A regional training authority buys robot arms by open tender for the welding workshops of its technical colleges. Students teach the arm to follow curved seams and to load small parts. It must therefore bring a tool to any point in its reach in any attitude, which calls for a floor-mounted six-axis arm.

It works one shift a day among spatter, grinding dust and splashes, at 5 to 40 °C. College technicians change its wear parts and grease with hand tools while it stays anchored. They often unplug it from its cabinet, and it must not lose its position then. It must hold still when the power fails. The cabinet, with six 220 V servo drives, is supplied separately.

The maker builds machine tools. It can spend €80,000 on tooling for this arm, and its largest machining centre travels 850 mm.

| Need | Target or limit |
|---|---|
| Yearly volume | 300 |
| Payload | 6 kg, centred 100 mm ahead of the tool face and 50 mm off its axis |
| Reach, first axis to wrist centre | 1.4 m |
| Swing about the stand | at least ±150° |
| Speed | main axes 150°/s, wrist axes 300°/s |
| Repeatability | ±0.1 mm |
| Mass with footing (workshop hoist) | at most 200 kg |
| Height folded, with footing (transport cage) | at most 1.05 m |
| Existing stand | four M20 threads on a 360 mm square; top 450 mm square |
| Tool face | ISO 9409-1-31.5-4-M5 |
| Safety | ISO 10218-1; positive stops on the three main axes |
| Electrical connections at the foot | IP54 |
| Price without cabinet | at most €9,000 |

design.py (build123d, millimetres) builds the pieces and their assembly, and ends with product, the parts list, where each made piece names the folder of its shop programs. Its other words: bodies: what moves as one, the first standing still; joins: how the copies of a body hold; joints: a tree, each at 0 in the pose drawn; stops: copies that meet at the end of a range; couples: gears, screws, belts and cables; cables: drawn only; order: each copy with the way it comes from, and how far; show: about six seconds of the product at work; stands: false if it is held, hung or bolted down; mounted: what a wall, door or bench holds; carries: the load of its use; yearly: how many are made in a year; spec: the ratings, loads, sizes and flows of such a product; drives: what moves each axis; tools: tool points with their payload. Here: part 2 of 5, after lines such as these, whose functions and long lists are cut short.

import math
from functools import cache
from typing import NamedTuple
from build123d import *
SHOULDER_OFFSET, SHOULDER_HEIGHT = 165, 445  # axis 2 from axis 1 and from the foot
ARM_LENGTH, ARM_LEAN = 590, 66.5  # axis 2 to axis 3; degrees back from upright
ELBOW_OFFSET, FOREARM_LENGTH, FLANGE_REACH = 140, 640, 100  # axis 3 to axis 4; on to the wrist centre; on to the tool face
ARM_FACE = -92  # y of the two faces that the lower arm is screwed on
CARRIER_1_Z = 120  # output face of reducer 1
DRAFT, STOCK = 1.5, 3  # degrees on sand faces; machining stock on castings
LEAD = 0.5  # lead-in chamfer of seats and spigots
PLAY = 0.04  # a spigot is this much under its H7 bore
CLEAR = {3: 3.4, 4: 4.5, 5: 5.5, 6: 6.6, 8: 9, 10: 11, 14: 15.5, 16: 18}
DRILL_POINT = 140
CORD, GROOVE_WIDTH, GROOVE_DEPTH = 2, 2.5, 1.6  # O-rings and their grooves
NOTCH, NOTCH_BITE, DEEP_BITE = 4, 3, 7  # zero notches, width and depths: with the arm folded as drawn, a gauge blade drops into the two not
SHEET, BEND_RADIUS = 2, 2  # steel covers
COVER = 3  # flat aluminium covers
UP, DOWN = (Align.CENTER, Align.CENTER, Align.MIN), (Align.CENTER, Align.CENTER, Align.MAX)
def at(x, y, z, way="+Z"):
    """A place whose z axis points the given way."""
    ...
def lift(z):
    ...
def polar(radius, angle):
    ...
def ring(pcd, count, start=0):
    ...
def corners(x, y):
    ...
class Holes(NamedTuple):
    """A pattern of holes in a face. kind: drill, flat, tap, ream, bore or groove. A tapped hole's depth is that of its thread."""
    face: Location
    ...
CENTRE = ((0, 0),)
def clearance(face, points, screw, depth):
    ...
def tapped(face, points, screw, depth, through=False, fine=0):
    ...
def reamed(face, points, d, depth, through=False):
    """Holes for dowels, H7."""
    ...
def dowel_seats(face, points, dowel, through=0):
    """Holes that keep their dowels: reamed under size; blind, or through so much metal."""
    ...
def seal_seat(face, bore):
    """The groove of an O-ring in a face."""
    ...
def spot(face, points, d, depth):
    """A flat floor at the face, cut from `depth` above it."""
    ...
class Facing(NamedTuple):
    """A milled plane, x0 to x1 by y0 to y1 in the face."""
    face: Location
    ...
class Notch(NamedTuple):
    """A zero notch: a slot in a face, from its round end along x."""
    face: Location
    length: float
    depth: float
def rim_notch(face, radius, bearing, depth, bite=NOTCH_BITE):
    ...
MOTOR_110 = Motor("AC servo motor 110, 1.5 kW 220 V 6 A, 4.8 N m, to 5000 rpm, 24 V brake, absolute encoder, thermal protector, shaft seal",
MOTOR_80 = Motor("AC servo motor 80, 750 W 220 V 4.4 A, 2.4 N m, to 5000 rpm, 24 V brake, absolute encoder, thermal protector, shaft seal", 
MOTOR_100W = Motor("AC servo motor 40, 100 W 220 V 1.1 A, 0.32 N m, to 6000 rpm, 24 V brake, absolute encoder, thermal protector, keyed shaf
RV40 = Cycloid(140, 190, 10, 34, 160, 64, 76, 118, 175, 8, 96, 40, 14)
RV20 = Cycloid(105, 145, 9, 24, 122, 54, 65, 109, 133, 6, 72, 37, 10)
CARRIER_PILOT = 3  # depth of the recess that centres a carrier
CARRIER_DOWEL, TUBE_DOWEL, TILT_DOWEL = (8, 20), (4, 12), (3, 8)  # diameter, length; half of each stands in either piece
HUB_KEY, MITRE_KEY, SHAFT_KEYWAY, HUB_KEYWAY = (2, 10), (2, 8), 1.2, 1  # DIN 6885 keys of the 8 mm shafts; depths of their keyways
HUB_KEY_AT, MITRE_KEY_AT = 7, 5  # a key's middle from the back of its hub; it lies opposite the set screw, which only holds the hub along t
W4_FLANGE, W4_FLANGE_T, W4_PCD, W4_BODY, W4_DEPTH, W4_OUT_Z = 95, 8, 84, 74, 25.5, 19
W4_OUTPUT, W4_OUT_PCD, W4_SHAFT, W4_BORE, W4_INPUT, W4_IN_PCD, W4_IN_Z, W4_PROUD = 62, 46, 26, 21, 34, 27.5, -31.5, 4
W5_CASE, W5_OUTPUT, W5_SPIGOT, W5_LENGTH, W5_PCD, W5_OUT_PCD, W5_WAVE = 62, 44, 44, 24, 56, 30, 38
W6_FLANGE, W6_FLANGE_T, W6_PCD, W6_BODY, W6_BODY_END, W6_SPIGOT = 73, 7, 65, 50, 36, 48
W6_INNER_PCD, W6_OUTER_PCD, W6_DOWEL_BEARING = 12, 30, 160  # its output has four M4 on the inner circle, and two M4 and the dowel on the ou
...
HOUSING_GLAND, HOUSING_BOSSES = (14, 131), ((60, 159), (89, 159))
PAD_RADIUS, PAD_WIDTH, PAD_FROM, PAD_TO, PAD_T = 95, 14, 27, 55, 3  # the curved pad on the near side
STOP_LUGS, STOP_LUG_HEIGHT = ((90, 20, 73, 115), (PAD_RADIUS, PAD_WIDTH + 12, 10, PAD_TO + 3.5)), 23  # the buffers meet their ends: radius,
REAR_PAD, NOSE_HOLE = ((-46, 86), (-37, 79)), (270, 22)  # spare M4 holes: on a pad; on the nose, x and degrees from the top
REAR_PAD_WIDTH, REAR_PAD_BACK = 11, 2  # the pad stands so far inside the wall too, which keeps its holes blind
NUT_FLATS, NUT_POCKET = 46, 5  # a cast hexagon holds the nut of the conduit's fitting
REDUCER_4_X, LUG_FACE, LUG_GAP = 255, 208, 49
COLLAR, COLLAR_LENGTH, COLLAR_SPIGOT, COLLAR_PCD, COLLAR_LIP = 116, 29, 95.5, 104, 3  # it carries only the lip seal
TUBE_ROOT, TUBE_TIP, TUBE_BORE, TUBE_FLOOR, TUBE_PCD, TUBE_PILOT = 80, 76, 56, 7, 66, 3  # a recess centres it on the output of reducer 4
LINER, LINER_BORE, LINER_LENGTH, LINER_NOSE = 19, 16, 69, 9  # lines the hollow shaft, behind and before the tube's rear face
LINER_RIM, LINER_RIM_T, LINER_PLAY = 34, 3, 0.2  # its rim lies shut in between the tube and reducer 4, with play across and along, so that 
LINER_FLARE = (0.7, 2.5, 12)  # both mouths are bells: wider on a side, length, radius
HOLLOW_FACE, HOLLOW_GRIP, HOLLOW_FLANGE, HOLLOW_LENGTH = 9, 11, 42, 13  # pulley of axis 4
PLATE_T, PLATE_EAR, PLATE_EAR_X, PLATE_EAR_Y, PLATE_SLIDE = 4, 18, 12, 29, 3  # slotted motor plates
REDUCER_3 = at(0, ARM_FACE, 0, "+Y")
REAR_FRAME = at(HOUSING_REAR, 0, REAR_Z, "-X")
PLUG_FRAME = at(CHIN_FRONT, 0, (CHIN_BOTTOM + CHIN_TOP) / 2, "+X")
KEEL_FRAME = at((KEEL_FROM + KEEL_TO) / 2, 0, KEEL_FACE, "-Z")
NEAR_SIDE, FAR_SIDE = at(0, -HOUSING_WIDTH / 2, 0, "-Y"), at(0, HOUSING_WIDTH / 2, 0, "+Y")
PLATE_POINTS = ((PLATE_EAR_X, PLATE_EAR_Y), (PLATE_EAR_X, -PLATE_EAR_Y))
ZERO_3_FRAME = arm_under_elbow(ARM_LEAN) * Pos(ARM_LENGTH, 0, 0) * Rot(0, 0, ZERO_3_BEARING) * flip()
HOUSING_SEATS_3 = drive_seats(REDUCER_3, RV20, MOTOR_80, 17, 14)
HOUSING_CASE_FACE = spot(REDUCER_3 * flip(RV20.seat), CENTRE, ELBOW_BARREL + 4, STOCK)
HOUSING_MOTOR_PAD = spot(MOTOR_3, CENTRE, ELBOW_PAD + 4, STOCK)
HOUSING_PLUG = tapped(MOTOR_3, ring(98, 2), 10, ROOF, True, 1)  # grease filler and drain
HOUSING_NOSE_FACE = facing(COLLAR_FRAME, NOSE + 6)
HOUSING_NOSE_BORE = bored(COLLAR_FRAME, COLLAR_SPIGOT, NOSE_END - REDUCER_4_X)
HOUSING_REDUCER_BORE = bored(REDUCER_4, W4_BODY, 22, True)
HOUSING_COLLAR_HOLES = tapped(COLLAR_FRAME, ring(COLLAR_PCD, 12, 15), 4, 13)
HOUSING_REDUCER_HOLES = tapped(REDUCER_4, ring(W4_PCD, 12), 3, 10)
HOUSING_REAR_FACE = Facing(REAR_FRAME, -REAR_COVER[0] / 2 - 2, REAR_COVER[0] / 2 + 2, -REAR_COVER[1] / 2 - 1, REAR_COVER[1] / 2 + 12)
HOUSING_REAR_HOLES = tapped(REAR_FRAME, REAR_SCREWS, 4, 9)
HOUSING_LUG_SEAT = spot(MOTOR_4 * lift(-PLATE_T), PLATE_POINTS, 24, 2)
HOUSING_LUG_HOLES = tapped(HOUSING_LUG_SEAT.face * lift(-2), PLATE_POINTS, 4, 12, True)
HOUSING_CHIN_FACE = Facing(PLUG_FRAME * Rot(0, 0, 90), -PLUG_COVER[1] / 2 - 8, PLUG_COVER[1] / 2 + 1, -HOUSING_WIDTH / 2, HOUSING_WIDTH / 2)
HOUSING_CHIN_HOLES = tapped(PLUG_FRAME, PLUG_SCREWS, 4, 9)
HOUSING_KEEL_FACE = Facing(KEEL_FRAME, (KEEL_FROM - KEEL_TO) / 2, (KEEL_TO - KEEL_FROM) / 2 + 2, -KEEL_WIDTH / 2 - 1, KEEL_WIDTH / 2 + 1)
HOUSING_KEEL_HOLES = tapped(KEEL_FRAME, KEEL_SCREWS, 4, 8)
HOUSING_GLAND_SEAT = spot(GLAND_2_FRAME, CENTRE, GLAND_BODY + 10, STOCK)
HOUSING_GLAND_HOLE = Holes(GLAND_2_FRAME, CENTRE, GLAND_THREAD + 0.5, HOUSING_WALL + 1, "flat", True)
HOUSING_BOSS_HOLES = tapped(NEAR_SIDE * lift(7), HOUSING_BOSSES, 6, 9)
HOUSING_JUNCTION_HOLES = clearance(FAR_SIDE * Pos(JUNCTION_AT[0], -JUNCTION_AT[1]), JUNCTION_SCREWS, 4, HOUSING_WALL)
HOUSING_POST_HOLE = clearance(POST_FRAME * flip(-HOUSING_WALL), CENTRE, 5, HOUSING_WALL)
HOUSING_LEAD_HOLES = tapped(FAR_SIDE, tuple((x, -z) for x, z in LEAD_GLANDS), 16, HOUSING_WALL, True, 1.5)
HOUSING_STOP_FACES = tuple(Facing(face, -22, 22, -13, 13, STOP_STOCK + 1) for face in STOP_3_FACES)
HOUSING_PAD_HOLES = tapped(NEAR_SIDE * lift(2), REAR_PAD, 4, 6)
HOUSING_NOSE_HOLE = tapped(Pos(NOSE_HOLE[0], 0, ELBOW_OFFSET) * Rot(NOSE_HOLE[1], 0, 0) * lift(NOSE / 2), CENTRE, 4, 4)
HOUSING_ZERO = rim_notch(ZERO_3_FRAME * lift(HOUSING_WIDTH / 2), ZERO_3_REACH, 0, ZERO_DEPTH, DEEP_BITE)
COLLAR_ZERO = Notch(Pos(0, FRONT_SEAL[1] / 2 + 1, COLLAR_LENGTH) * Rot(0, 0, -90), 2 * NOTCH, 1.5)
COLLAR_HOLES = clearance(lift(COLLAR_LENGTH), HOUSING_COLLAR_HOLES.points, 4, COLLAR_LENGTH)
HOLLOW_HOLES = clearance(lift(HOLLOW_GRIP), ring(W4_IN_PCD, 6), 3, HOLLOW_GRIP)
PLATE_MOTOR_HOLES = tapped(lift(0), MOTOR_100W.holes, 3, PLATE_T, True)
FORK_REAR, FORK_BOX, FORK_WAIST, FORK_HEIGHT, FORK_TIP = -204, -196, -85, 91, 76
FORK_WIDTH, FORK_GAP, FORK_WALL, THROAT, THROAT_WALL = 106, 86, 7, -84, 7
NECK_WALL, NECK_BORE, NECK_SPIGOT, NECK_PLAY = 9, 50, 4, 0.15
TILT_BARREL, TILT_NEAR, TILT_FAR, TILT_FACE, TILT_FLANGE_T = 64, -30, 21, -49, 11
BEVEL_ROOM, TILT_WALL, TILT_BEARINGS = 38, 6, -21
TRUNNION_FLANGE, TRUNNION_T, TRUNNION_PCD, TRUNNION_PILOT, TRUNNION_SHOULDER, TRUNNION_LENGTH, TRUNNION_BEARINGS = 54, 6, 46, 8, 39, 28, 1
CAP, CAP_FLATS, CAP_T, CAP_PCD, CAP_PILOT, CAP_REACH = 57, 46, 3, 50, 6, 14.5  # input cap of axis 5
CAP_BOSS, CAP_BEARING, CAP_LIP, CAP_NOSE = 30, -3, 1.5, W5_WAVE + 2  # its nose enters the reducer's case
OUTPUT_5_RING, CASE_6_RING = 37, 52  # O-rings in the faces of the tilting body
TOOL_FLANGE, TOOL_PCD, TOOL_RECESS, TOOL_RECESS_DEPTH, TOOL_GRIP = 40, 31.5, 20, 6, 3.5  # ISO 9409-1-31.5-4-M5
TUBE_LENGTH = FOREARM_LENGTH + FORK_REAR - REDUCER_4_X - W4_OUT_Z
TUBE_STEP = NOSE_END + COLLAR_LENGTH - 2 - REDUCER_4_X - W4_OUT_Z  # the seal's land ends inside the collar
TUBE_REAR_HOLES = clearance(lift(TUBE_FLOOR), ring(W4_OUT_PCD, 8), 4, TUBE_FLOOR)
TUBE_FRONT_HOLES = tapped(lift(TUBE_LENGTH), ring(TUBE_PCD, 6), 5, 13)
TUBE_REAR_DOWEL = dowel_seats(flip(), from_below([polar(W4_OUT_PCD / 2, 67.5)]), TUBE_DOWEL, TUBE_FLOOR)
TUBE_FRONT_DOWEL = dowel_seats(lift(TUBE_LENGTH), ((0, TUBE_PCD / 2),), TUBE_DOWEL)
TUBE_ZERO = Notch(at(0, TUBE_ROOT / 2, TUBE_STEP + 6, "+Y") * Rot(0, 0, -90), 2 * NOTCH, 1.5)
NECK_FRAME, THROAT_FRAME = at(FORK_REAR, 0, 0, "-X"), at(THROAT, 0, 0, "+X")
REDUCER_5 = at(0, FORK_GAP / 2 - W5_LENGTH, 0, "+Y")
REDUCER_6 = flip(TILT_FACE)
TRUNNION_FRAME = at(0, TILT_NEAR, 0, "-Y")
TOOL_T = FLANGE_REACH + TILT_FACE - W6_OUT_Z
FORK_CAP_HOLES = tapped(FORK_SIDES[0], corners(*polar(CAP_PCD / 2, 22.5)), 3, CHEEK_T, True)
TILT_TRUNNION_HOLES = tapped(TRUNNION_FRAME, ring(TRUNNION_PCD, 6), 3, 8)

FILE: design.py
TILT_FLANGE_HOLES = tapped(REDUCER_6, ring(W6_PCD, 6, 30), 4, TILT_FLANGE_T + 2)
TILT_DOWEL_HOLES = dowel_seats(REDUCER_5, ((0, W5_OUT_PCD / 2),), TILT_DOWEL, TILT_WALL)
TILT_SEAL_SEATS = (seal_seat(REDUCER_5, OUTPUT_5_RING), seal_seat(REDUCER_6, CASE_6_RING))
TILT_ZERO = rim_notch(TRUNNION_FRAME, TILT_BARREL / 2, 0, 10)
TRUNNION_HOLES = clearance(lift(TRUNNION_T), TILT_TRUNNION_HOLES.points, 3, TRUNNION_T)
CAP_HOLES = clearance(lift(CAP_T), FORK_CAP_HOLES.points, 3, CAP_T)
TOOL_THREADS = tapped(lift(TOOL_T), ring(TOOL_PCD, 4, 45), 5, 8)
TOOL_PIN = reamed(lift(TOOL_T), ((TOOL_PCD / 2, 0),), 5, 6)
TOOL_HOLES = clearance(lift(TOOL_GRIP), ring(W6_INNER_PCD, 4) + ring(W6_OUTER_PCD, 2, 90), 4, TOOL_GRIP)  # four heads lie under the floor of the recess, and two are sunk between the tool's threads
TOOL_SEATS = spot(TOOL_HOLES.face, TOOL_HOLES.points, 7.5, TOOL_T - TOOL_GRIP)
TOOL_DOWEL_HOLES = dowel_seats(lift(TOOL_T), (polar(W6_OUTER_PCD / 2, W6_DOWEL_BEARING),), TUBE_DOWEL, TOOL_T)
TOOL_ZERO = rim_notch(lift(TOOL_T), TOOL_FLANGE / 2, 180, TOOL_T + 0.5, 5)
CASE_6_ZERO = rim_notch(lift(W6_BODY_END), W6_BODY / 2, 180, ZERO_DEPTH, 4.5)  # right behind it, in the case of reducer 6


class Spindle(NamedTuple):
    """An 8 mm shaft of the wrist: its collar ends at z = 0, the long end points up. Each end has a keyway, and opposite it a flat for a set screw."""
    collar: float
    short: float
    long: float
    short_flat: float
    long_flat: float
    short_key: tuple  # its size, and its middle from the collar
    long_key: float
    tip: float = 0  # length of a 6 mm journal on the short end

    @property
    def keys(self):
        """Size and z of each key."""
        return (HUB_KEY, self.long_key), (self.short_key[0], -self.collar - self.short_key[1])


PULLEY_Y, PULLEY_SEAT = FORK_WIDTH / 2 + PULLEY_FROM, 13.5
SHAFT_5_Y, BEVEL_SHAFT_Y = FORK_WIDTH / 2 + CAP_BEARING, TILT_NEAR - TRUNNION_BEARINGS
PULLEY_5_Z, PULLEY_6_Z = PULLEY_Y - SHAFT_5_Y, PULLEY_Y + BEVEL_SHAFT_Y  # the plain pulleys' bosses from the collars of their shafts
TIP_BEARING_Z = 2  # in the output flange of reducer 5: wave generator and belt lie on either side of the 608
SHAFT_5 = Spindle(SHAFT_5_Y - FORK_GAP / 2, W5_LENGTH - TIP_BEARING_Z - TIP_BEARING[2], PULLEY_5_Z + PULLEY_SEAT, WAVE_SCREW_AT, PULLEY_5_Z + BELT_AT, (HUB_KEY, HUB_KEY_AT), PULLEY_5_Z + HUB_KEY_AT, TIP_BEARING[2])
BEVEL_SHAFT = Spindle(-BEVEL_SHAFT_Y - MITRE_BACK, MITRE_SEAT, PULLEY_6_Z + PULLEY_SEAT, MITRE_SCREW_AT, PULLEY_6_Z + BELT_AT, (MITRE_KEY, MITRE_KEY_AT), PULLEY_6_Z + HUB_KEY_AT)
SHAFT_6 = Spindle(-TILT_BEARINGS - MITRE_BACK, MITRE_SEAT, PAIR + WAVE_LENGTH, MITRE_SCREW_AT, PAIR + WAVE_SCREW_AT, (MITRE_KEY, MITRE_KEY_AT), PAIR + HUB_KEY_AT)


# ---------------------------------------------------------------- Features
def outline(points, radius=0):
    """A polygon; a point's third number is its own corner radius."""
    area = sum(a[0] * b[1] - a[1] * b[0] for a, b in zip(points, (*points[1:], points[0])))
    with BuildSketch() as shape:
        Polygon(*[p[:2] for p in points[::1 if area > 0 else -1]], align=None)
        for p in points:
            if r := p[2] if len(p) > 2 else radius:
                fillet(shape.vertices().sort_by_distance((*p[:2], 0))[0], r)
    return shape.face()


def rounded(width, height, radius, x=0, y=0):
    return outline([(x + u, y + v) for u, v in corners(width / 2, height / 2)], radius)


def arched(width, height, upper, lower):
    return outline([(x, y, upper if y > 0 else lower) for x, y in corners(width / 2, height / 2)])


def disc(d, x=0, y=0):
    with BuildSketch() as shape:
        with Locations((x, y)):
            Circle(d / 2)
    return shape.face()


def slot(start, end, width):
    with BuildSketch() as shape:
        SlotCenterPoint((Vector(start) + Vector(end)) / 2, end, width)
    return shape.face()


def arc_band(radius, width, start, end, corner, less=None):
    """A piece of a ring between two bearings, less another face."""
    with BuildSketch() as band:
        Circle(radius + width / 2)
        Circle(radius - width / 2, mode=Mode.SUBTRACT)
        add(outline([(0, 0), polar(2 * radius, start), polar(2 * radius, end)]), mode=Mode.INTERSECT)
        if less:
            add(less, mode=Mode.SUBTRACT)
        fillet(band.vertices(), corner)
    return band.face()


@cache
def turned(*profile):
    """A (radius, z) profile revolved about z."""
    with BuildPart() as body:
        revolve(Plane.XZ * outline(profile), Axis.Z)
    return body.part


def prism(shape, start, end, edge=0):
    """A shape from one height to another, with both rims rounded."""
    with BuildPart() as body:
        extrude(lift(start) * shape, end - start, dir=(0, 0, 1))
        if edge:
            fillet([e for k in (0, -1) for e in body.edges().group_by(Axis.Z)[k]], edge)
    return body.part


def drafted(shape, up, down=0, edge=0, draft=DRAFT):
    """A shape that leaves the sand both ways from z = 0, with its rims rounded."""
    with BuildPart() as body:
        if down:
            extrude(shape, down, taper=draft)
            mirror(about=Plane.XY, mode=Mode.REPLACE)
        if up:
            extrude(shape, up, taper=draft)
        if edge:
            fillet([e for k, height in ((-1, up), (0, down)) if height for e in body.faces().sort_by(Axis.Z)[k].edges()], edge)
    return body.part


def boss(d, height, sunk=3):
    """A cast boss on a face at z = 0."""
    return turned((0, -sunk), (d / 2 + 2, -sunk), (d / 2, height, 2), (0, height))


def put(body, *places, mode=Mode.ADD):
    with Locations(*(places or [Location()])):
        add(body, mode=mode)


def cut(body, *places):
    put(body, *places, mode=Mode.SUBTRACT)


def blend(radius, *bodies):
    """Adds (body, place) pairs to a casting, each with a fillet where it meets it."""
    for body, place in bodies:
        put(body, place)
        fillet(edges(Select.NEW), radius)


def hole_body(h):
    r, start = h.d / 2, 1 if h.through else 0
    if h.kind == "groove":
        return turned((r - GROOVE_WIDTH / 2, 0), (r - GROOVE_WIDTH / 2, -h.depth), (r + GROOVE_WIDTH / 2, -h.depth), (r + GROOVE_WIDTH / 2, 0))
    mouth = ((0, 0), (r + LEAD, 0), (r, -LEAD)) if h.kind == "bore" else ((0, start), (r, start))
    if h.through or h.kind in ("flat", "bore"):
        return turned(*mouth, (r, -h.depth - start), (0, -h.depth - start))
    core = h.core / 2 if h.kind != "ream" else r - 0.1
    end = h.drilled + (h.kind == "ream")
    step = ((r, -h.depth), (core, -h.depth)) if core < r else ()
    return turned(*mouth, *step, (core, -end), (0, -end - core / math.tan(math.radians(DRILL_POINT / 2))))


def machine(*features):
    """Cuts facings, notches and hole patterns from the part that is being built."""
    for f in features:
        if isinstance(f, Facing):
            cut(prism(rounded(f.x1 - f.x0, f.y1 - f.y0, 0, (f.x0 + f.x1) / 2, (f.y0 + f.y1) / 2), 0, f.stock + 0.5), f.face)
        elif isinstance(f, Notch):
            cut(prism(slot((0, 0), (f.length, 0), NOTCH), -f.depth, 1), f.face)
        else:
            cut(hole_body(f), *f.places())


SIDE = at(0, 0, 0, "-Y")  # a sketch in x and z, with its own z toward the near side


# ---------------------------------------------------------------- Base
@cache
def base_outside():
    slope, r = math.tan(math.radians(1)), DRUM / 2
    with BuildPart() as base:
        # drum and duct
        top, length = DRUM_HEIGHT + STOCK, -DUCT_END + STOCK + 12
        add(turned((0, BASE_PARTING), (r + slope * (FOOT_HEIGHT - BASE_PARTING), BASE_PARTING), (r - slope * (top - FOOT_HEIGHT), top), (0, top)))
        duct = drafted(rounded(length, DUCT_WIDTH + 4, 8, -length / 2), DUCT_TOP - BASE_PARTING, 0, 6, 1)
        put(split(duct, Plane(at(DUCT_END - STOCK - 1, 0, 0, "+X") * Rot(1, 0, 0)), mode=Mode.PRIVATE), lift(BASE_PARTING))
        fillet([e for e in base.edges(Select.NEW) if (e @ 0.5).Z > BASE_PARTING + 1], 5)
        put(drafted(rounded(*STOP_BOSS, 8, DUCT_END + STOP_BOSS[0] / 2), STOP_SEAT + STOCK - DUCT_TOP + 4, 0, 2, 3), lift(DUCT_TOP - 4))
        # foot, with its fillet round the drum and its four pads
        put(drafted(rounded(FOOT, FOOT, FOOT_CORNER), FOOT_HEIGHT - BASE_PARTING, BASE_PARTING - FOOT_RELIEF, 3), lift(BASE_PARTING))
        put(turned((0, -2), (r + 7, -2), (r + 7, 0), (r - 0.2, 0, 6), (r - 0.6, 8), (0, 8)), lift(FOOT_HEIGHT))
        pad = (FOOT - FOOT_PAD) / 2 - 0.5
        put(drafted(rounded(FOOT_PAD, FOOT_PAD, FOOT_CORNER - 0.5), 0, FOOT_RELIEF + STOCK + 4), *[Pos(x, y, FOOT_RELIEF + 4) for x, y in corners(pad, pad)])
    return base.part


@cache
def base_room():
    """The two cores: cable room with the duct, and the hollow under the pedestal."""
    wall, ped, foot, top = DRUM / 2 - DRUM_WALL, PEDESTAL / 2, PEDESTAL_FOOT / 2, CARRIER_1_Z + CARRIER_PILOT + STOCK
    width, low, high = DUCT_MOUTH
    with BuildPart() as room:
        passage = rounded(DUCT_WIDTH - 2 * DUCT_WALL, DUCT_TOP - BASE_PARTING - 2 * DUCT_WALL, 8, 0, (DUCT_TOP + BASE_PARTING) / 2)
        put(prism(passage, DUCT_END + 18, -ped - 12, 4), at(0, 0, 0, "+X"))
        cut(prism(disc(2 * LOOP_RADIUS), 0, DRUM_HEIGHT))
        put(prism(rounded(width, high - low, 10, 0, (high + low) / 2), DUCT_END - 2 * STOCK, DUCT_END + 24), at(0, 0, 0, "+X"))
        cut(drafted(rounded(80, STOP_BOSS[1], 8, STOP_X + 6), 0, DUCT_TOP - STOP_ROOT), lift(DUCT_TOP))  # the root of the stop's boss stays standing
        add(turned((0, top), (RV40.carrier / 2 - 6, top), (ped, top), (ped + 0.5, PEDESTAL_KNEE, 20), (foot, BASE_FLOOR, 8), (wall + 2, BASE_FLOOR, 8), (wall - 1, DRUM_HEIGHT + STOCK), (0, DRUM_HEIGHT + STOCK)))
        add(turned((0, CARRIER_1_Z + STOCK), (RV40.carrier / 2 - 6, CARRIER_1_Z + STOCK), (RV40.carrier / 2 - 4, top + 1), (0, top + 1)))
        under, inner = CARRIER_1_Z - PEDESTAL_TOP - 2, foot - PEDESTAL_WALL - 1
        add(turned((0, FOOT_RELIEF), (inner, FOOT_RELIEF), (inner, BASE_FLOOR - 2, 10), (ped - PEDESTAL_WALL, PEDESTAL_KNEE - 2, 30), (ped - PEDESTAL_WALL, under, 5), (0, under)))
    return room.part


def make_base():
    with BuildPart() as base:
        add(base_outside())
        cut(base_room())
        machine(BASE_WEEP_HOLES, BASE_SADDLE_HOLES, BASE_SOLE, BASE_CARRIER_SEATS, BASE_DRAIN_SEAT, BASE_CARRIER_HOLES, BASE_DRAIN)
        machine(BASE_RIM, BASE_STOP_SEAT, BASE_PEDESTAL_RIM, BASE_PILOT, BASE_CARRIER_DOWEL, BASE_BOLT_SEATS, BASE_BOLT_HOLES, BASE_DOWEL_HOLES, BASE_STOP_HOLE, BASE_STOP_SCREW)
        machine(BASE_MOUTH, BASE_BOX_HOLES, BASE_HOSE_HOLE, BASE_UNION_SEAT, BASE_UNION_HOLE, BASE_ZERO_FLAT, BASE_ZERO)
    return base.part


def make_stop_pin():
    r, head, top = (STOP_PIN - PLAY) / 2, STOP_HEAD[0] / 2, STOP_SLEEVE[1] + STOP_HEAD[1]
    with BuildPart() as pin:
        add(turned((0, -STOP_GRIP), (r - 1, -STOP_GRIP), (r, 1 - STOP_GRIP), (r, STOP_SLEEVE[1]), (head, STOP_SLEEVE[1]), (head, top - 1), (head - 1, top), (0, top)))
    return pin.part


def flat_piece(shape, thickness, *holes, windows=()):
    with BuildPart() as plate:
        extrude(shape, thickness)
        for window in windows:
            extrude(window, thickness, mode=Mode.SUBTRACT)
        machine(*holes)
    return plate.part


def make_base_plate():
    return flat_piece(rounded(SOLE, SOLE, SOLE_CORNER), SOLE_T, SOLE_THREADS, SOLE_HOLES, SOLE_DOWEL_HOLES, windows=[disc(SOLE_WINDOW)])


def grommet(shape, sizes, ways):
    """ways: x and y of each cable, and the bearing of its slit."""
    slits = [Pos(x, y, 0) * Rot(0, 0, bearing) * rounded(30, GROMMET_SLIT, 0, 15) for x, y, bearing in ways]
    return flat_piece(shape, GROMMET_T, windows=[disc(d, x, y) for d, (x, y, _) in zip(sizes, ways)] + slits)


def box_window():
    return rounded(*BOX_WINDOW[:2], 10, 0, BOX_WINDOW[2])


def make_duct_grommet():  # keeps the base's grease and dust out of the box
    return grommet(box_window(), HARNESS, [(-y, DUCT_CABLE_Z - BOX_Z, 90) for y in DUCT_LANES])


def make_box_plate():
    size = (v - 1 for v in BOX_INSIDE)
    return flat_piece(rounded(*size, 3), BOX_PLATE, PLATE_MOUNT_HOLES, PLATE_STANDOFF_HOLES, windows=[box_window()])


def strip(*points):
    """The section of a bent steel cover, along its middle line."""
    with BuildSketch() as section:
        with BuildLine():
            FilletPolyline(*points, radius=BEND_RADIUS + SHEET / 2)
        trace(line_width=SHEET)
    return section.sketch

def box_windows():
    """What is cut from the back of the connector box."""
    holes = ((BOX_SCREWS, CLEAR[5]), (SOCKET_HOLES, CLEAR[4]), (HATCH_HOLES, CLINCH_NUT[0]), ((EARTH_AT,), CLEAR[6]))
    return [rounded(*SOCKET_CUTOUT, 2, *p) for p in SOCKETS] + [rounded(*HATCH_WINDOW, 2, *BOARD_AT)] + [disc(d, *p) for points, d in holes for p in points]


def make_connector_box():
    """Top, back and bottom; the sides and the frame are welded in all round, and the outer seams ground flush."""
    y, z = (BOX_HEIGHT - SHEET) / 2, BOX_DEPTH - SHEET / 2
    with BuildPart() as box:
        extrude(at(0, 0, 0, "+X") * strip((-y, 0), (-y, z), (y, z), (y, 0)), BOX_WIDTH / 2, both=True)
        for window in box_windows():
            extrude(lift(BOX_DEPTH) * window, -SHEET, mode=Mode.SUBTRACT)
        machine(BOX_NUT_HOLES)
    return box.part


def make_box_side():
    half, back = BOX_INSIDE[1] / 2, BOX_DEPTH - SHEET
    return flat_piece(outline([(-half, 0), (half, 0), (half, back, BEND_RADIUS), (-half, back, BEND_RADIUS)]), SHEET)


def lip_window():
    return rounded(*(v - 2 * BOX_LIP for v in BOX_INSIDE), 3)


def make_box_frame():
    return flat_piece(rounded(*BOX_INSIDE, 0), SHEET, windows=[lip_window()])


def make_box_gasket():
    return flat_piece(rounded(*(v - 5 for v in BOX_INSIDE), 5), BOX_GASKET[0], windows=[lip_window()])


def make_hatch_gasket():
    return flat_piece(rounded(*HATCH, 5), HATCH_GASKET[0], cover_holes(HATCH_SCREWS, HATCH_GASKET[0]), windows=[rounded(*HATCH_WINDOW, 2)])


def make_battery_hatch():
    return flat_piece(rounded(*HATCH, 5), SHEET, cover_holes(HATCH_SCREWS, SHEET), Holes(lift(SHEET), BOARD_SCREWS, CLINCH_STANDOFF, SHEET, through=True))


def make_battery_board():
    pegs = tuple((CELL_X + u, y + v) for y in (CELL_Y, -CELL_Y) for u, v in CELL_PEGS)
    return flat_piece(rounded(*BOARD, 2), BOARD_T, *[Holes(lift(BOARD_T), points, d, BOARD_T, through=True) for points, d in ((BOARD_SCREWS, 3.2), (pegs, 2.64))])


# ---------------------------------------------------------------- Turret
def tray_outline(inset=0, end=LID_END):
    """The turret from above: the band, with the tray round its rear and near side."""
    with BuildSketch() as plan:
        Circle(TRAY_RADIUS - inset)
        add(outline([(-TRAY_RADIUS, TRAY_END - inset), (-TRAY_RADIUS, -TRAY_RADIUS), (end, -TRAY_RADIUS), (end, TRAY_END - inset)]), mode=Mode.INTERSECT)
        Circle(BAND / 2 - inset)
        fillet([v for v in plan.vertices() if abs(v.Y - TRAY_END + inset) < 0.01 and v.X < -WELL / 2], 5)
    return plan.face()


def cheek_outline(inset=0):
    slope = math.radians(CHEEK_SLOPE)
    horn = (CHEEK_REAR + CHEEK_RISE * math.sin(slope), TRAY_TOP + CHEEK_RISE * math.cos(slope))
    with BuildSketch() as side:
        add(outline([(CHEEK_REAR, TRAY_BOTTOM), (CHEEK_REAR, TRAY_TOP), (*horn, 8), (SHOULDER_OFFSET, SHOULDER_HEIGHT), (*CHEEK_FRONT[0], 8), (*CHEEK_FRONT[1], 80), (*CHEEK_FRONT[2], 10)]))
        if inset:
            offset(amount=-inset)
    return side.face()


def spout(inset=0):
    """The tray's slanted end, which the hood covers."""
    with BuildPart() as wedge:
        plan = outline([(-20, CHEEK_NEAR + 6), (-20, SPOUT_SIDE + inset), (SPOUT_FRONT[0] - inset / 2, SPOUT_SIDE + inset), (SPOUT_FRONT[1] - 1.3 * inset, CHEEK_NEAR), (SPOUT_FRONT[1] - 1.3 * inset, CHEEK_NEAR + 6)])
        extrude(lift(TRAY_BOTTOM + TRAY_FLOOR * bool(inset)) * plan, CHEEK_RISE)
        split(bisect_by=Plane(HOOD_FRAME * at(inset, 0, 0, "+X")), keep=Keep.TOP)
        if not inset:
            split(bisect_by=Plane(HOOD_FRAME * SPOUT_TOP), keep=Keep.BOTTOM)
            corner = (HOOD_FRAME * SPOUT_TOP * Pos(HOOD_SHORT / 2, 0, 0)).position
            fillet(min(wedge.edges(), key=lambda e: e.distance_to(corner)), 4)
    return wedge.part


def gear_room(unit, room, motor):
    """The cored room for a cycloidal reducer and its input gear, in the reducer's frame."""
    pilot, spigot, roof = unit.pilot / 2 - STOCK, motor.spigot / 2 - STOCK, unit.motor_face - ROOF
    return turned((0, unit.seat - STOCK), (pilot, unit.seat - STOCK), (pilot, unit.case_end), (room / 2, unit.case_end + 3), (room / 2, roof, 3), (spigot, roof), (spigot, unit.motor_face + STOCK), (0, unit.motor_face + STOCK))


def pad_outline():
    """The pad of motor 1, with a nose for the grease plug."""
    half, nose = MOTOR_110.square / 2 + 1, 1 - MOTOR_PAD / 2
    return outline([(half, -half), (half, half), (-half, half), (nose, 10), (nose, -10), (-half, -half)], 10)


def floor_way():
    return arc_band(*FLOOR_WAY[:2], 180 - FLOOR_WAY[2], 180 + FLOOR_WAY[2], 12)


@cache
def turret_outside():
    r, top, seat = BAND / 2, TRAY_TOP + STOCK, CARRIER_1_Z + RV40.seat - STOCK
    with BuildPart() as turret:
        # cheek, cut back for the flange of reducer 2, the front buffer and motor 2
        put(prism(cheek_outline(), -CHEEK_FAR, -CHEEK_NEAR, 5), SIDE)
        cut(prism(disc(FLANGE_RELIEF), -10, RV40.seat), REDUCER_2)
        cut(prism(rounded(80, 2 * (ARM_FACE + RV40.seat - STOP_2.z), 0), STOP_STOCK, 60), STOP_2_SEATS[1])
        cut(prism(disc(BARREL - 20), RV40.motor_face - 3, 2 * RV40.motor_face), REDUCER_2)
        # tray and band
        tray = drafted(tray_outline(), top - TRAY_BOTTOM, draft=1) - Pos(LID_END, CHEEK_NEAR + 2, -1) * Box(r, r, r, align=(Align.MIN, Align.MAX, Align.MIN), mode=Mode.PRIVATE)
        put(tray, lift(TRAY_BOTTOM))
        add(spout())
        add(turned((0, seat), (HUB / 2, seat), (HUB / 2 + 1, BAND_BOTTOM, 5), (r - 1, BAND_BOTTOM, 2), (r, TRAY_BOTTOM), (0, TRAY_BOTTOM)))
        with BuildSketch(mode=Mode.PRIVATE) as skirt:
            add(tray_outline())
            add(outline([(-TRAY_RADIUS, TRAY_END), (-TRAY_RADIUS, SKIRT_END), (-WELL / 2, SKIRT_END / 2), (-WELL / 2, TRAY_END)]), mode=Mode.INTERSECT)
        put(drafted(skirt.face(), 0, TRAY_BOTTOM - SKIRT_BOTTOM), lift(TRAY_BOTTOM))
        for start, bottom, width in ((r + 4, LUG_BOTTOM, LUG_WIDTH), (r - 12, BAND_BOTTOM + 3, LUG_WIDTH - 3)):  # the lug, and the web that ties it to the band
            end = start + LUG_REACH - r - 4
            put(drafted(rounded(end - start, width, 4, (start + end) / 2), 30, TRAY_BOTTOM - bottom, 2), lift(TRAY_BOTTOM))
        # well of motor 1, with its pad
        cut(turned((0, -3), (WELL / 2, -3, 3), (WELL / 2, 2 * CHEEK_RISE), (0, 2 * CHEEK_RISE)), MOTOR_1)
        put(prism(pad_outline(), -5, STOCK), MOTOR_1)
        # bracket of the rear buffer
        with BuildSketch(mode=Mode.PRIVATE) as horn:
            add(outline(HORN, 3))
            add(disc(FLANGE_RELIEF + 2, SHOULDER_OFFSET, SHOULDER_HEIGHT), mode=Mode.SUBTRACT)
            with Locations(SIDE.inverse() * STOP_2_SEATS[0] * at(0, 0, STOP_STOCK, "+Y")):
                Rectangle(100, 20, align=(Align.CENTER, Align.MAX), mode=Mode.SUBTRACT)
        put(prism(horn.face(), -STOP_2.z - HORN_T / 2, -STOP_2.z + HORN_T / 2), SIDE)
        # shoulder barrel, motor pad, lifting eye, boss of the filler, pad in front and pad of the zero notch
        near, far = RV40.seat - STOCK, RV40.motor_face - 3
        put(turned((0, near), (FLANGE_RELIEF / 2 - 2, near), (FLANGE_RELIEF / 2 - 2, RV40.seat + 1), (BARREL / 2, RV40.seat + 1, 2), (BARREL / 2 - 2, far, 14), (MOTOR_PAD / 2, far), (MOTOR_PAD / 2, far + 3 + STOCK), (0, far + 3 + STOCK)), REDUCER_2)
        with BuildSketch(mode=Mode.PRIVATE) as eye:
            add(outline(EYE, 14))
            with Locations(EYE_HOLE[:2]):
                SlotOverall(*EYE_HOLE[2:4], rotation=EYE_HOLE[4], mode=Mode.SUBTRACT)
        blend(5, (prism(eye.face(), -EYE_T / 2, EYE_T / 2, 4), SIDE))
        put(boss(21, STOCK, 8), FILLER_FRAME)
        reach, width, length = BARREL_PAD
        put(prism(rounded(16, width, 2, reach - 8), 1, 1 + length), REDUCER_2 * lift(RV40.seat))
        put(prism(rounded(28, ZERO_PAD[0], 2, ZERO_REACH - 14), -ZERO_PAD[1], 0), ZERO_2_FRAME)
    return turret.part


@cache
def turret_room():
    """The cores inside: cable room with the spout, hollow of the cheek, and the two gear rooms."""
    w, top, floor = TURRET_WALL, TRAY_TOP + STOCK, BAND_BOTTOM + TURRET_WALL
    with BuildPart() as room:
        put(prism(disc(BAND - 2 * w), floor, top - w, 4))
        rear = Pos(LID_END - w, 0, 0) * Box(FOOT, 2 * FOOT, 2 * FOOT, align=(Align.MAX, Align.CENTER, Align.CENTER), mode=Mode.PRIVATE)
        put(prism(tray_outline(w + 0.5, -30), TRAY_BOTTOM + TRAY_FLOOR, top) & rear)
        put(prism(outline([(-35, SPOUT_SIDE + w), (LID_END - w, SPOUT_SIDE + w), (LID_END - w, -WELL / 2), (-35, -WELL / 2)]), TRAY_BOTTOM + TRAY_FLOOR, top))
        put(prism(outline([(0, SPOUT_SIDE + w), (40, SPOUT_SIDE + w), (40, -WELL / 2), (0, -WELL / 2)]), TRAY_BOTTOM + TRAY_FLOOR, TRAY_TOP - 6))
        add(spout(w) & HOOD_FRAME * SPOUT_TOP * lift(1) * Box(FOOT, FOOT, FOOT, align=DOWN, mode=Mode.PRIVATE))
        put(prism(cheek_outline(w), w - CHEEK_FAR, -CHEEK_NEAR - w, 4), SIDE)
        put(prism(rounded(*CHEEK_WINDOW[2:], 16, *CHEEK_WINDOW[:2]), -CHEEK_FAR, 2 * w - CHEEK_FAR), SIDE)
        put(prism(floor_way(), BAND_BOTTOM, floor + 4))
        # what stays standing: hub and well, barrel, the front buffer's seat, the cheek's sides down to the floor, screw bosses
        cut(prism(disc(HUB), BAND_BOTTOM - 1, SHOULDER_HEIGHT))
        cut(prism(disc(BARREL + 14), 0, 2 * RV40.motor_face), REDUCER_2)
        cut(prism(rounded(100, 58, 8), -26, 70), STOP_2_SEATS[1])
        for y in (CHEEK_NEAR + w / 2, CHEEK_FAR - w / 2):
            cut(prism(rounded(FOOT / 2, w, 0, FOOT / 4 + CHEEK_REAR, y), BAND_BOTTOM, TRAY_TOP - 5 if y > 0 else SHOULDER_HEIGHT))
        cut(prism(disc(14), floor - 1, top + 1), *[Pos(*p) for p in LID_SCREWS])
        for place in (REDUCER_1, REDUCER_2):
            put(gear_room(RV40, GREASE_ROOM, MOTOR_110), place)
    return room.part


def make_turret():
    with BuildPart() as turret:
        add(turret_outside())
        cut(turret_room())
        machine(TURRET_HUB_FACE, TURRET_RIM, TURRET_PAD_1, *TURRET_SEATS_1, TURRET_LID_HOLES, TURRET_TAB_HOLE, TURRET_SADDLE_HOLES, TURRET_FILLER_SEAT)
        cut(prism(rounded(ENTRY_WIDTH, ENTRY_DEPTH, 0), -TURRET_WALL - 4, 4), ENTRY_FRAME)
        machine(TURRET_CASE_FACE, TURRET_PAD_2, *TURRET_SEATS_2, *TURRET_PLUGS, *TURRET_HOOD_HOLES, *TURRET_BUFFER_SEATS, *TURRET_BUFFER_HOLES, *TURRET_ZEROS)
    return turret.part


TAB_BEND = CHEEK_REAR - (BEND_RADIUS + SHEET) * math.tan(math.radians(45 - CHEEK_SLOPE / 2))  # x at which the lid's tab starts to rise
TAB_FROM, TAB_TO = SPOUT_SIDE, CHEEK_NEAR - 4


def lid_outline():
    """The flat part of the tray's lid."""
    with BuildSketch() as lid:
        add(tray_outline(0.7))
        add(rounded(FOOT, 2 * FOOT, 0, TAB_BEND - FOOT / 2), mode=Mode.INTERSECT)
        Circle(LID_HOLE / 2, mode=Mode.SUBTRACT)
        for y in (TAB_FROM - 5, TAB_TO + 7):  # bend reliefs
            add(rounded(6, 10 if y < TAB_FROM else 14, 0, TAB_BEND, y), mode=Mode.SUBTRACT)
    return lid.face()


def make_tray_lid():
    corner = CHEEK_REAR - SHEET / 2 * math.tan(math.radians(45 - CHEEK_SLOPE / 2))
    x, z = polar(LID_TAB, 90 - CHEEK_SLOPE)
    with BuildPart() as lid:
        extrude(lid_outline(), SHEET)
        extrude(at(0, TAB_TO, 0, "-Y") * strip((TAB_BEND - 4, SHEET / 2), (corner, SHEET / 2), (corner + x, SHEET / 2 + z)), TAB_TO - TAB_FROM, dir=(0, -1, 0))
        machine(LID_HOLES, TAB_HOLE._replace(face=lift(-TRAY_TOP) * HOOD_FRAME * TAB_HOLE.face))
    return lid.part


def hood_line():
    """Middle line of the hood's section, as (y, z) in its frame."""
    slope = math.radians(SPOUT_SLOPE)
    height = lambda y: SPOUT_HEIGHT + SHEET / 2 / math.cos(slope) + (y - SPOUT_SIDE) * math.tan(slope)
    outer, inner = SPOUT_SIDE - SHEET / 2, CHEEK_NEAR - SHEET / 2
    return (outer, HOOD_SKIRT), (outer, height(outer)), (inner, height(inner)), (inner, HOOD_FLANGE)


HOOD_BEVEL = (6, 114)  # the slanted front edge runs between these distances up the hood's face


def make_hood():
    low, high = HOOD_BEVEL
    with BuildPart() as hood:
        extrude(at(HOOD_FROM, 0, 0, "+X") * strip(*hood_line()), HOOD_LONG - HOOD_FROM, dir=(1, 0, 0))
        cut(prism(outline([(HOOD_SHORT, -40), (HOOD_LONG + 1, -40), (HOOD_LONG + 1, high), (HOOD_LONG, high), (HOOD_SHORT, low)]), -40, 10), SPOUT_TOP)
        machine(HOOD_LOW_HOLES, HOOD_HIGH_HOLES, Holes(HOOD_GLAND_AT, CENTRE, GLAND_THREAD + 0.5, SHEET, through=True))
    return hood.part


def make_entry_grommet():
    return grommet(rounded(ENTRY_WIDTH, ENTRY_DEPTH + ENTRY_SQUEEZE, 1), HARNESS, [(x, 0, -90) for x in ENTRY_HOLES])


# ---------------------------------------------------------------- Lower arm
def beam_half_depth(x):
    return (BEAM_ROOT + (BEAM_TIP - BEAM_ROOT) * (x - BEAM_START) / (ARM_LENGTH - BEAM_START)) / 2


def screw_pocket(points, d):
    """One pocket round three screw heads."""
    with BuildSketch() as pocket:
        add(outline(points))
        offset(amount=d / 2)
    return pocket.face()


@cache
def arm_outside():
    tip, depth = ARM_LENGTH - 8, BEAM_PARTING - BEAM_OUTER
    half = [(BEAM_START, BEAM_ROOT / 2, 8), (tip, beam_half_depth(tip), 8), (tip + 3, BEAM_NOSE / 2 + 10, 14), (ARM_LENGTH + BEAM_NOSE / 2, BEAM_NOSE / 4 + 2, 14)]
    plan = outline(half + [(x, -y, r) for x, y, r in half[::-1]])
    fall = outline([(BEAM_FALL - 60, BEAM_OUTER - 9), (BEAM_FALL - 60, BEAM_OUTER), (BEAM_FALL + 20, BEAM_OUTER, 300), (ARM_LENGTH + 30, BEAM_LOW), (ARM_LENGTH + 30, BEAM_OUTER - 9)])
    with BuildPart() as beam:
        put(drafted(plan, 0, depth, draft=3), lift(BEAM_PARTING))
        cut(prism(fall, -BEAM_ROOT, BEAM_ROOT), SIDE)
        outer = [e for f in beam.faces() if f.normal_at().Z < -0.9 for e in f.edges()]
        fillet([e for e in outer if outer.count(e) == 1], 6)
        put(drafted(plan, BEAM_INNER - BEAM_PARTING, 0, 3, 3), lift(BEAM_PARTING))
    with BuildPart() as arm:
        for x, unit, _, d in ARM_ENDS:
            r, top = d / 2, ARM_FACE + CARRIER_PILOT + STOCK
            put(turned((0, top - STOCK), (unit.carrier / 2 - 6, top - STOCK), (unit.carrier / 2 - 5, top), (r - 0.5, top), (r, BEAM_PARTING), (r - 0.6, DISC_OUTER, 2),
                       (r - DISC_RIM, DISC_OUTER, 2), (r - DISC_RIM - 2, DISC_OUTER + DISC_DISH, 2), (0, DISC_OUTER + DISC_DISH)), Pos(x, 0, 0))
        add(beam.part)
        for (x, unit, _, _), inner, d in zip(ARM_ENDS, (slice(0, 3), slice(3, 6)), (33, 26)):
            cut(drafted(screw_pocket(unit.out_holes[inner], d), DISC_OUTER + DISC_DISH - BEAM_OUTER, 0, 2, 2), Pos(x, 0, BEAM_OUTER - 1))
        blend(4, *[(boss(ARM_BOSS, 6), at(x, y, BEAM_OUTER, "-Z")) for x, y in ARM_BOSSES])
        blend(3, *[(drafted(rounded(CLAMP_WIDTH + 8, CLAMP_LENGTH + 4, 6), 6 + STOCK, draft=8), f * lift(-6)) for f in CLAMP_FRAMES])
        start, end, height = ARM_STOP_PAD
        blend(2, (drafted(rounded(end - start, 20, 4, (start + end) / 2, height - 10), 4, 26, 2, 3), lift(BEAM_PARTING)))
        put(boss(SMALL_BOSS, 3), *[at(x, y, BEAM_OUTER, "-Z") for x, y in SMALL_BOSSES])
        # lugs of the end stops, on the inner face
        with BuildSketch(mode=Mode.PRIVATE) as rib:
            add(rounded(RIB_END, 2 * STOP_2.sides[1], 0, RIB_END / 2))
            Circle(RIB_RADIUS, mode=Mode.SUBTRACT)
            fillet(rib.vertices(), 2)
        low, high = STOP_3.sides
        lug = rounded(ELBOW_LUG + 2, high - low + 2 * STOP_STOCK + 1, 3, STOP_3.x, (low + high) / 2)
        blend(3, *[(drafted(shape, top - BEAM_INNER + 1), lift(BEAM_INNER - 1)) for shape, top in ((rib.face(), RIB_TOP), (lug, STOP_3.z + STOP_3.d / 2))])
    return arm.part


@cache
def arm_room():
    start, end = BEAM_ROOM
    side = [(x, beam_half_depth(x) - BEAM_WALL - 2) for x in BEAM_ROOM]
    with BuildPart() as room:
        add(prism(outline(side + [(x, -y) for x, y in side[::-1]], 12), BEAM_OUTER + BEAM_WALL, BEAM_INNER - BEAM_WALL, 4))
        fall = outline([(BEAM_FALL + 20, BEAM_OUTER + BEAM_WALL), (ARM_LENGTH + 30, BEAM_LOW + BEAM_WALL), (ARM_LENGTH + 30, BEAM_OUTER), (BEAM_FALL + 20, BEAM_OUTER)])
        cut(prism(fall, -BEAM_ROOT, BEAM_ROOT), SIDE)
        x, length, width = ARM_WINDOW
        put(prism(rounded(length, width, 10, x), BEAM_OUTER, BEAM_OUTER + 2 * BEAM_WALL))
        for x, length, width in ARM_BACK_WINDOWS:
            put(prism(rounded(length, width, 20, x), BEAM_INNER - 2 * BEAM_WALL, BEAM_INNER))
    return room.part


def make_lower_arm():
    with BuildPart() as arm:
        add(arm_outside())
        cut(arm_room())
        machine(ARM_VENT_HOLES, ARM_PAD_HOLES, *ARM_RIMS, *ARM_PILOTS, *ARM_DOWEL_HOLES, *ARM_ZEROS, *ARM_BUFFER_SEATS, *ARM_BUFFER_HOLES)
        machine(*ARM_SCREW_SEATS, *ARM_SCREW_HOLES, *ARM_CLAMP_PADS, *ARM_CLAMP_HOLES, ARM_BOSS_HOLES, ARM_SMALL_BOSS_HOLES)
    return arm.part


def clamp_outline():
    with BuildSketch() as half:
        add(outline([(-CLAMP_LENGTH / 2, 0, 3), (CLAMP_LENGTH / 2, 0, 3), (CLAMP_LENGTH / 2, CLAMP_HALF), (-CLAMP_LENGTH / 2, CLAMP_HALF)]))
        add(disc(CLAMP_BORE, 0, CLAMP_HALF), mode=Mode.SUBTRACT)
    return half.face()


def make_clamp_half():
    with BuildPart() as half:
        put(prism(clamp_outline(), -CLAMP_WIDTH / 2, CLAMP_WIDTH / 2), at(0, 0, 0, "+X"))
        machine(CLAMP_SEATS, CLAMP_HOLES)
    return half.part


# ---------------------------------------------------------------- Elbow housing
def housing_body(inset=0):
    """The box behind the nose: flat sides under a round back."""
    rear, front, bottom, top, half = HOUSING_REAR + 1 + inset, HOUSING_FRONT - inset, CHIN_BOTTOM + inset, HOUSING_TOP - inset, HOUSING_WIDTH / 2 - inset
    with BuildPart() as body:
        extrude(outline([(rear, bottom), (front, bottom), (front, top), (rear, top)]), half, taper=1)
        lid = body.faces().sort_by(Axis.Z)[-1]
        fillet(lid.edges().sort_by(Axis.Y)[-1], HOUSING_CROWN - inset)
        fillet([e for e in body.edges() if (e @ 0.5).Z > 1 and (e @ 0.5).Y < top - 0.1 and not rear + 5 < (e @ 0.5).X < front - 5 or 1 < (e @ 0.5).Z and (e @ 0.5).Y < bottom + 2], 11 - inset)
        mirror(about=Plane.XY)
    return body.part


def stop_lug(k):
    """The outline of a lug that a buffer of axis 3 meets, with stock on that end."""
    beyond = [STOP_3_FACES[k] * Pos(x, 0, STOP_STOCK + z) for x, z in ((-40, 0), (40, 0), (40, 60), (-40, 60))]
    return arc_band(*STOP_LUGS[k], 4, outline([(p.position.X, p.position.Z) for p in beyond]))


def motor_3_relief(grown=0):
    x, z, far = *(v + grown + 1.5 for v in MOTOR_3_RELIEF), HOUSING_WIDTH / 2 + 3
    return lift(-far) * drafted(outline([(-100, -100), (x, -100), (x, z, MOTOR_3_CORNER + grown), (-100, z)]), far - ARM_FACE - RV20.motor_face + 3 + grown)

@cache
def housing_outside():
    seat, pad = ARM_FACE + RV20.seat - STOCK, ARM_FACE + RV20.motor_face
    with BuildPart() as housing:
        put(housing_body(), SIDE)
        r = NOSE / 2
        blend(4, (turned((0, NOSE_FROM - 8), (r - 10, NOSE_FROM - 6), (r, NOSE_FROM + 3, 4), (r, NOSE_END + STOCK), (0, NOSE_END + STOCK)), at(0, 0, ELBOW_OFFSET, "+X")))
        cut(motor_3_relief(), SIDE)
        r = ELBOW_BARREL / 2
        put(turned((0, seat), (r - 1.2, seat), (r, 0), (r - 0.3, pad - 3, 6), (ELBOW_PAD / 2, pad - 3), (ELBOW_PAD / 2, pad + STOCK), (0, pad + STOCK)), at(0, 0, 0, "+Y"))
        keel = outline([(NOSE_FROM, CHIN_TOP - 8), (CHIN_FRONT + 3, CHIN_TOP), (KEEL_FROM - 8, KEEL_FACE - 1, 20), (KEEL_FROM + 2, KEEL_FACE - 1), (KEEL_FROM + 2, KEEL_FACE - STOCK), (KEEL_TO, KEEL_FACE - STOCK), (KEEL_TO + 2, ELBOW_OFFSET - 30), (NOSE_FROM, ELBOW_OFFSET - 30)])
        put(drafted(keel, KEEL_WIDTH / 2, KEEL_WIDTH / 2, 0, 1), SIDE)
        put(prism(rounded(PLUG_COVER[0] + 2, PLUG_COVER[1] + 1, 7), -20, STOCK), PLUG_FRAME)
        put(prism(arched(*REAR_COVER), -5, STOCK), REAR_FRAME)
        blend(2, *[(boss(19, 7, 10), NEAR_SIDE * Pos(*p)) for p in HOUSING_BOSSES])
        blend(2, *[(drafted(stop_lug(k), STOP_LUG_HEIGHT + 3, 0, 1.5, 2), NEAR_SIDE * lift(-3)) for k in (0, 1)])
        cut(prism(arc_band(PAD_RADIUS, PAD_WIDTH + 1, PAD_FROM - 0.3, PAD_TO + 0.3, 3), -PAD_T, 1), NEAR_SIDE * lift(STOP_LUG_HEIGHT))
        put(boss(GLAND_BODY + 6, 1 + STOCK, 12), NEAR_SIDE * Pos(*HOUSING_GLAND))
        put(drafted(slot(*REAR_PAD, REAR_PAD_WIDTH), 12, 0, 1), NEAR_SIDE * lift(-10))
        put(drafted(rounded(36, ZERO_RIB, 3, ZERO_3_REACH - 16), HOUSING_WIDTH / 2), ZERO_3_FRAME)
    return housing.part


@cache
def housing_room():
    w, half, along = HOUSING_WALL, HOUSING_WIDTH / 2, at(0, 0, ELBOW_OFFSET, "+X")
    with BuildPart() as room:
        put(housing_body(w), SIDE)
        cut(prism(disc(GLAND_BODY + 12), -w - NUT_POCKET, 0), NEAR_SIDE * Pos(*HOUSING_GLAND))
        put(hex_socket(NUT_FLATS + 1.5, -w, 2 * w), NEAR_SIDE * Pos(*HOUSING_GLAND))
        cut(motor_3_relief(w), SIDE)
        cut(prism(disc(ELBOW_BARREL - 4), -half, half), SIDE)
        wall, bore, mouth = REDUCER_4_X - 22, W4_BODY / 2 - STOCK, COLLAR_SPIGOT / 2 - STOCK
        put(turned((0, NOSE_FROM - 12), (NOSE_ROOM / 2 - 6, NOSE_FROM - 12), (NOSE_ROOM / 2, NOSE_FROM + 10), (NOSE_ROOM / 2, wall, 5), (bore, wall), (bore, REDUCER_4_X + STOCK), (mouth, REDUCER_4_X + STOCK), (mouth, NOSE_END + STOCK), (0, NOSE_END + STOCK)), along)
        x, length, width = KEEL_WINDOW
        put(prism(rounded(x + length / 2 - NOSE_FROM + 10, width, 6, (x + length / 2 + NOSE_FROM - 10) / 2), KEEL_FACE + 4, ELBOW_OFFSET - 30))
        put(prism(rounded(length, width, 6, x), KEEL_FACE - STOCK, KEEL_FACE + 6))
        put(prism(arched(*REAR_WINDOW), -2 * w - 8, STOCK), REAR_FRAME)
        put(prism(rounded(*PLUG_WINDOW, 8), -24, STOCK), PLUG_FRAME)
        # what stays standing: the back of the rear pad, screw bosses, and the two lugs that carry the plate of motor 4
        cut(drafted(slot(*REAR_PAD, REAR_PAD_WIDTH), 0, w + REAR_PAD_BACK, 1), NEAR_SIDE)
        cut(prism(disc(13), -16, 0), *[REAR_FRAME * Pos(*p) for p in REAR_SCREWS])
        cut(prism(disc(11), -15, 0), *[KEEL_FRAME * Pos(*p) for p in KEEL_SCREWS])
        for side in (1, -1):
            cut(prism(rounded(44, 40, 6, side * (LUG_GAP / 2 + 22), ELBOW_OFFSET - CENTRES_4 + PLATE_EAR_X - 11), LUG_FACE - 2, LUG_FACE + 12), at(0, 0, 0, "+X"))
        put(gear_room(RV20, ELBOW_GREASE_ROOM, MOTOR_80), REDUCER_3)
    return room.part


def make_elbow_housing():
    with BuildPart() as housing:
        add(housing_outside())
        cut(housing_room())
        machine(HOUSING_CASE_FACE, HOUSING_MOTOR_PAD, *HOUSING_SEATS_3, HOUSING_PLUG)
        machine(HOUSING_GLAND_SEAT, HOUSING_GLAND_HOLE, HOUSING_BOSS_HOLES, HOUSING_JUNCTION_HOLES, HOUSING_POST_HOLE, HOUSING_LEAD_HOLES)
        machine(*HOUSING_STOP_FACES, HOUSING_PAD_HOLES, HOUSING_NOSE_HOLE, HOUSING_ZERO)
        machine(HOUSING_NOSE_FACE, HOUSING_NOSE_BORE, HOUSING_REDUCER_BORE, HOUSING_COLLAR_HOLES, HOUSING_REDUCER_HOLES, HOUSING_CHIN_FACE, HOUSING_CHIN_HOLES)
        machine(HOUSING_REAR_FACE, HOUSING_REAR_HOLES, HOUSING_LUG_SEAT, HOUSING_LUG_HOLES, HOUSING_KEEL_FACE, HOUSING_KEEL_HOLES)
    return housing.part


def cover_holes(points, thickness=COVER):
    return clearance(lift(thickness), points, 4, thickness)


def make_rear_cover():
    return flat_piece(arched(*REAR_COVER), COVER, cover_holes(REAR_SCREWS))


def make_nose_cover():
    return flat_piece(rounded(*KEEL_COVER, 6), COVER, cover_holes(KEEL_SCREWS))


def make_plug_plate():
    return flat_piece(rounded(*PLUG_COVER, 7), COVER, cover_holes(PLUG_SCREWS), windows=[disc(16.2)])


def make_elbow_pad():
    return flat_piece(arc_band(PAD_RADIUS, PAD_WIDTH, PAD_FROM, PAD_TO, 3), PAD_T)


def make_collar():
    r, spigot, end, seat = COLLAR / 2, (COLLAR_SPIGOT - PLAY) / 2, COLLAR_LENGTH, FRONT_SEAL[1] / 2
    floor, way = end - COLLAR_LIP, seat + LEAD
    with BuildPart() as collar:
        add(turned((way, -4), (spigot - LEAD, -4), (spigot, LEAD - 4), (spigot, 0), (r - LEAD, 0), (r, LEAD), (r, end - 2), (r - 2, end), (TUBE_ROOT / 2 + 1, end),
                   (TUBE_ROOT / 2 + 1, floor), (seat, floor), (seat, floor - FRONT_SEAL[2] - 1), (way, floor - FRONT_SEAL[2] - 3)))
        machine(COLLAR_HOLES, COLLAR_ZERO)
    return collar.part


def make_forearm_tube():
    pilot, land, bore, end = W4_OUTPUT / 2, FRONT_SEAL[0] / 2, TUBE_BORE / 2, TUBE_LENGTH
    way, recess, depth = (LINER + LINER_PLAY) / 2, (LINER_RIM + LINER_PLAY) / 2, LINER_RIM_T + LINER_PLAY
    with BuildPart() as tube:
        add(turned((recess + LEAD, 0), (pilot, 0), (pilot, LEAD - TUBE_PILOT), (pilot + LEAD, -TUBE_PILOT), (land - 1.5, -TUBE_PILOT), (land, 4 - TUBE_PILOT), (land, TUBE_STEP), (TUBE_ROOT / 2, TUBE_STEP),
                   (TUBE_TIP / 2, end - LEAD), (TUBE_TIP / 2 - LEAD, end), (bore + LEAD, end), (bore, end - LEAD), (bore, TUBE_FLOOR), (way, TUBE_FLOOR), (way, depth), (recess, depth), (recess, LEAD)))
        machine(TUBE_REAR_HOLES, TUBE_REAR_DOWEL, TUBE_FRONT_HOLES, TUBE_FRONT_DOWEL, TUBE_ZERO)
    return tube.part


def make_wire_liner():
    r, bore, rim, (wider, length, radius), edge = LINER / 2, LINER_BORE / 2, LINER_RIM / 2, LINER_FLARE, 0.3
    with BuildPart() as liner:
        add(turned((bore + wider, LINER_NOSE), (r - edge, LINER_NOSE), (r, LINER_NOSE - edge), (r, LINER_RIM_T), (rim, LINER_RIM_T), (rim, 0), (r, 0),
                   (r, edge - LINER_LENGTH), (r - edge, -LINER_LENGTH), (bore + wider, -LINER_LENGTH), (bore, length - LINER_LENGTH, radius), (bore, LINER_NOSE - length, radius)))
    return liner.part


def toothed(teeth):
    """The section of an HTD 3M pulley, with a groove on x."""
    r = pitch_radius(teeth) - BELT_LAND
    with BuildSketch() as wheel:
        Circle(r)
        with PolarLocations(r - TOOTH_DEPTH + 2, teeth):
            SlotOverall(4, 2, mode=Mode.SUBTRACT)
    return wheel.face()


def make_hollow_pulley():
    lip, r = HOLLOW_GRIP - HOLLOW_LENGTH, HOLLOW_FLANGE / 2
    with BuildPart() as pulley:
        add(turned((W4_INPUT / 2, lip), (r, lip), (r, HOLLOW_GRIP - HOLLOW_FACE), (0, HOLLOW_GRIP - HOLLOW_FACE), (0, 0), (W4_INPUT / 2, 0)))
        extrude(lift(HOLLOW_GRIP) * toothed(HOLLOW_TEETH), -HOLLOW_FACE)
        Hole(W4_BORE / 2)
        machine(HOLLOW_HOLES)
    return pulley.part


def motor_plate_outline():
    half, ear = MOTOR_100W.square / 2 + 1, PLATE_EAR / 2
    side = [(PLATE_EAR_X + ear, PLATE_EAR_Y + 6, 6), (PLATE_EAR_X - ear, PLATE_EAR_Y + 6, 6), (PLATE_EAR_X - ear, half, 2), (-half, half, 3)]
    with BuildSketch() as plate:
        add(outline(side + [(x, -y, r) for x, y, r in side[::-1]]))
        Circle(MOTOR_100W.spigot / 2 + 0.1, mode=Mode.SUBTRACT)
        with Locations(*PLATE_POINTS):
            SlotCenterToCenter(PLATE_SLIDE, CLEAR[4], mode=Mode.SUBTRACT)
    return plate.face()


def make_motor_plate():
    with BuildPart() as plate:
        extrude(motor_plate_outline(), -PLATE_T)
        machine(PLATE_MOTOR_HOLES)
    return plate.part


# ---------------------------------------------------------------- Wrist
def wrist_outline(inset=0, corner=7):
    """The wrist from the side."""
    r, h = FORK_TIP / 2 - inset, FORK_HEIGHT / 2 - inset
    tangent = polar(r, math.degrees(math.atan2(h, FORK_WAIST) - math.acos(r / math.hypot(h, FORK_WAIST))))
    with BuildSketch() as side:
        with BuildLine():
            Polyline(tangent, (FORK_WAIST, h), (FORK_BOX + inset, h), (FORK_BOX + inset, -h), (FORK_WAIST, -h), (tangent[0], -tangent[1]))
            ThreePointArc((tangent[0], -tangent[1]), (r, 0), tangent)
        make_face()
        fillet(side.vertices().group_by(Axis.X)[0], corner)
        fillet([v for v in side.vertices() if abs(v.X - FORK_WAIST) < 0.01], 200)
    return side.face()


@cache
def fork_outside():
    half, r = FORK_WIDTH / 2 + STOCK, TUBE_TIP / 2
    with BuildPart() as fork:
        put(drafted(wrist_outline(-0.9), half, half, draft=1), SIDE)
        put(turned((0, STOCK + NECK_SPIGOT), (TUBE_BORE / 2 + STOCK, STOCK + NECK_SPIGOT), (TUBE_BORE / 2 + STOCK, STOCK), (r, STOCK), (r + 0.5, -1), (r + 6, FORK_REAR - FORK_BOX + 1), (r + 6, FORK_REAR - FORK_BOX - 2), (0, FORK_REAR - FORK_BOX - 2)), NECK_FRAME)
    return fork.part
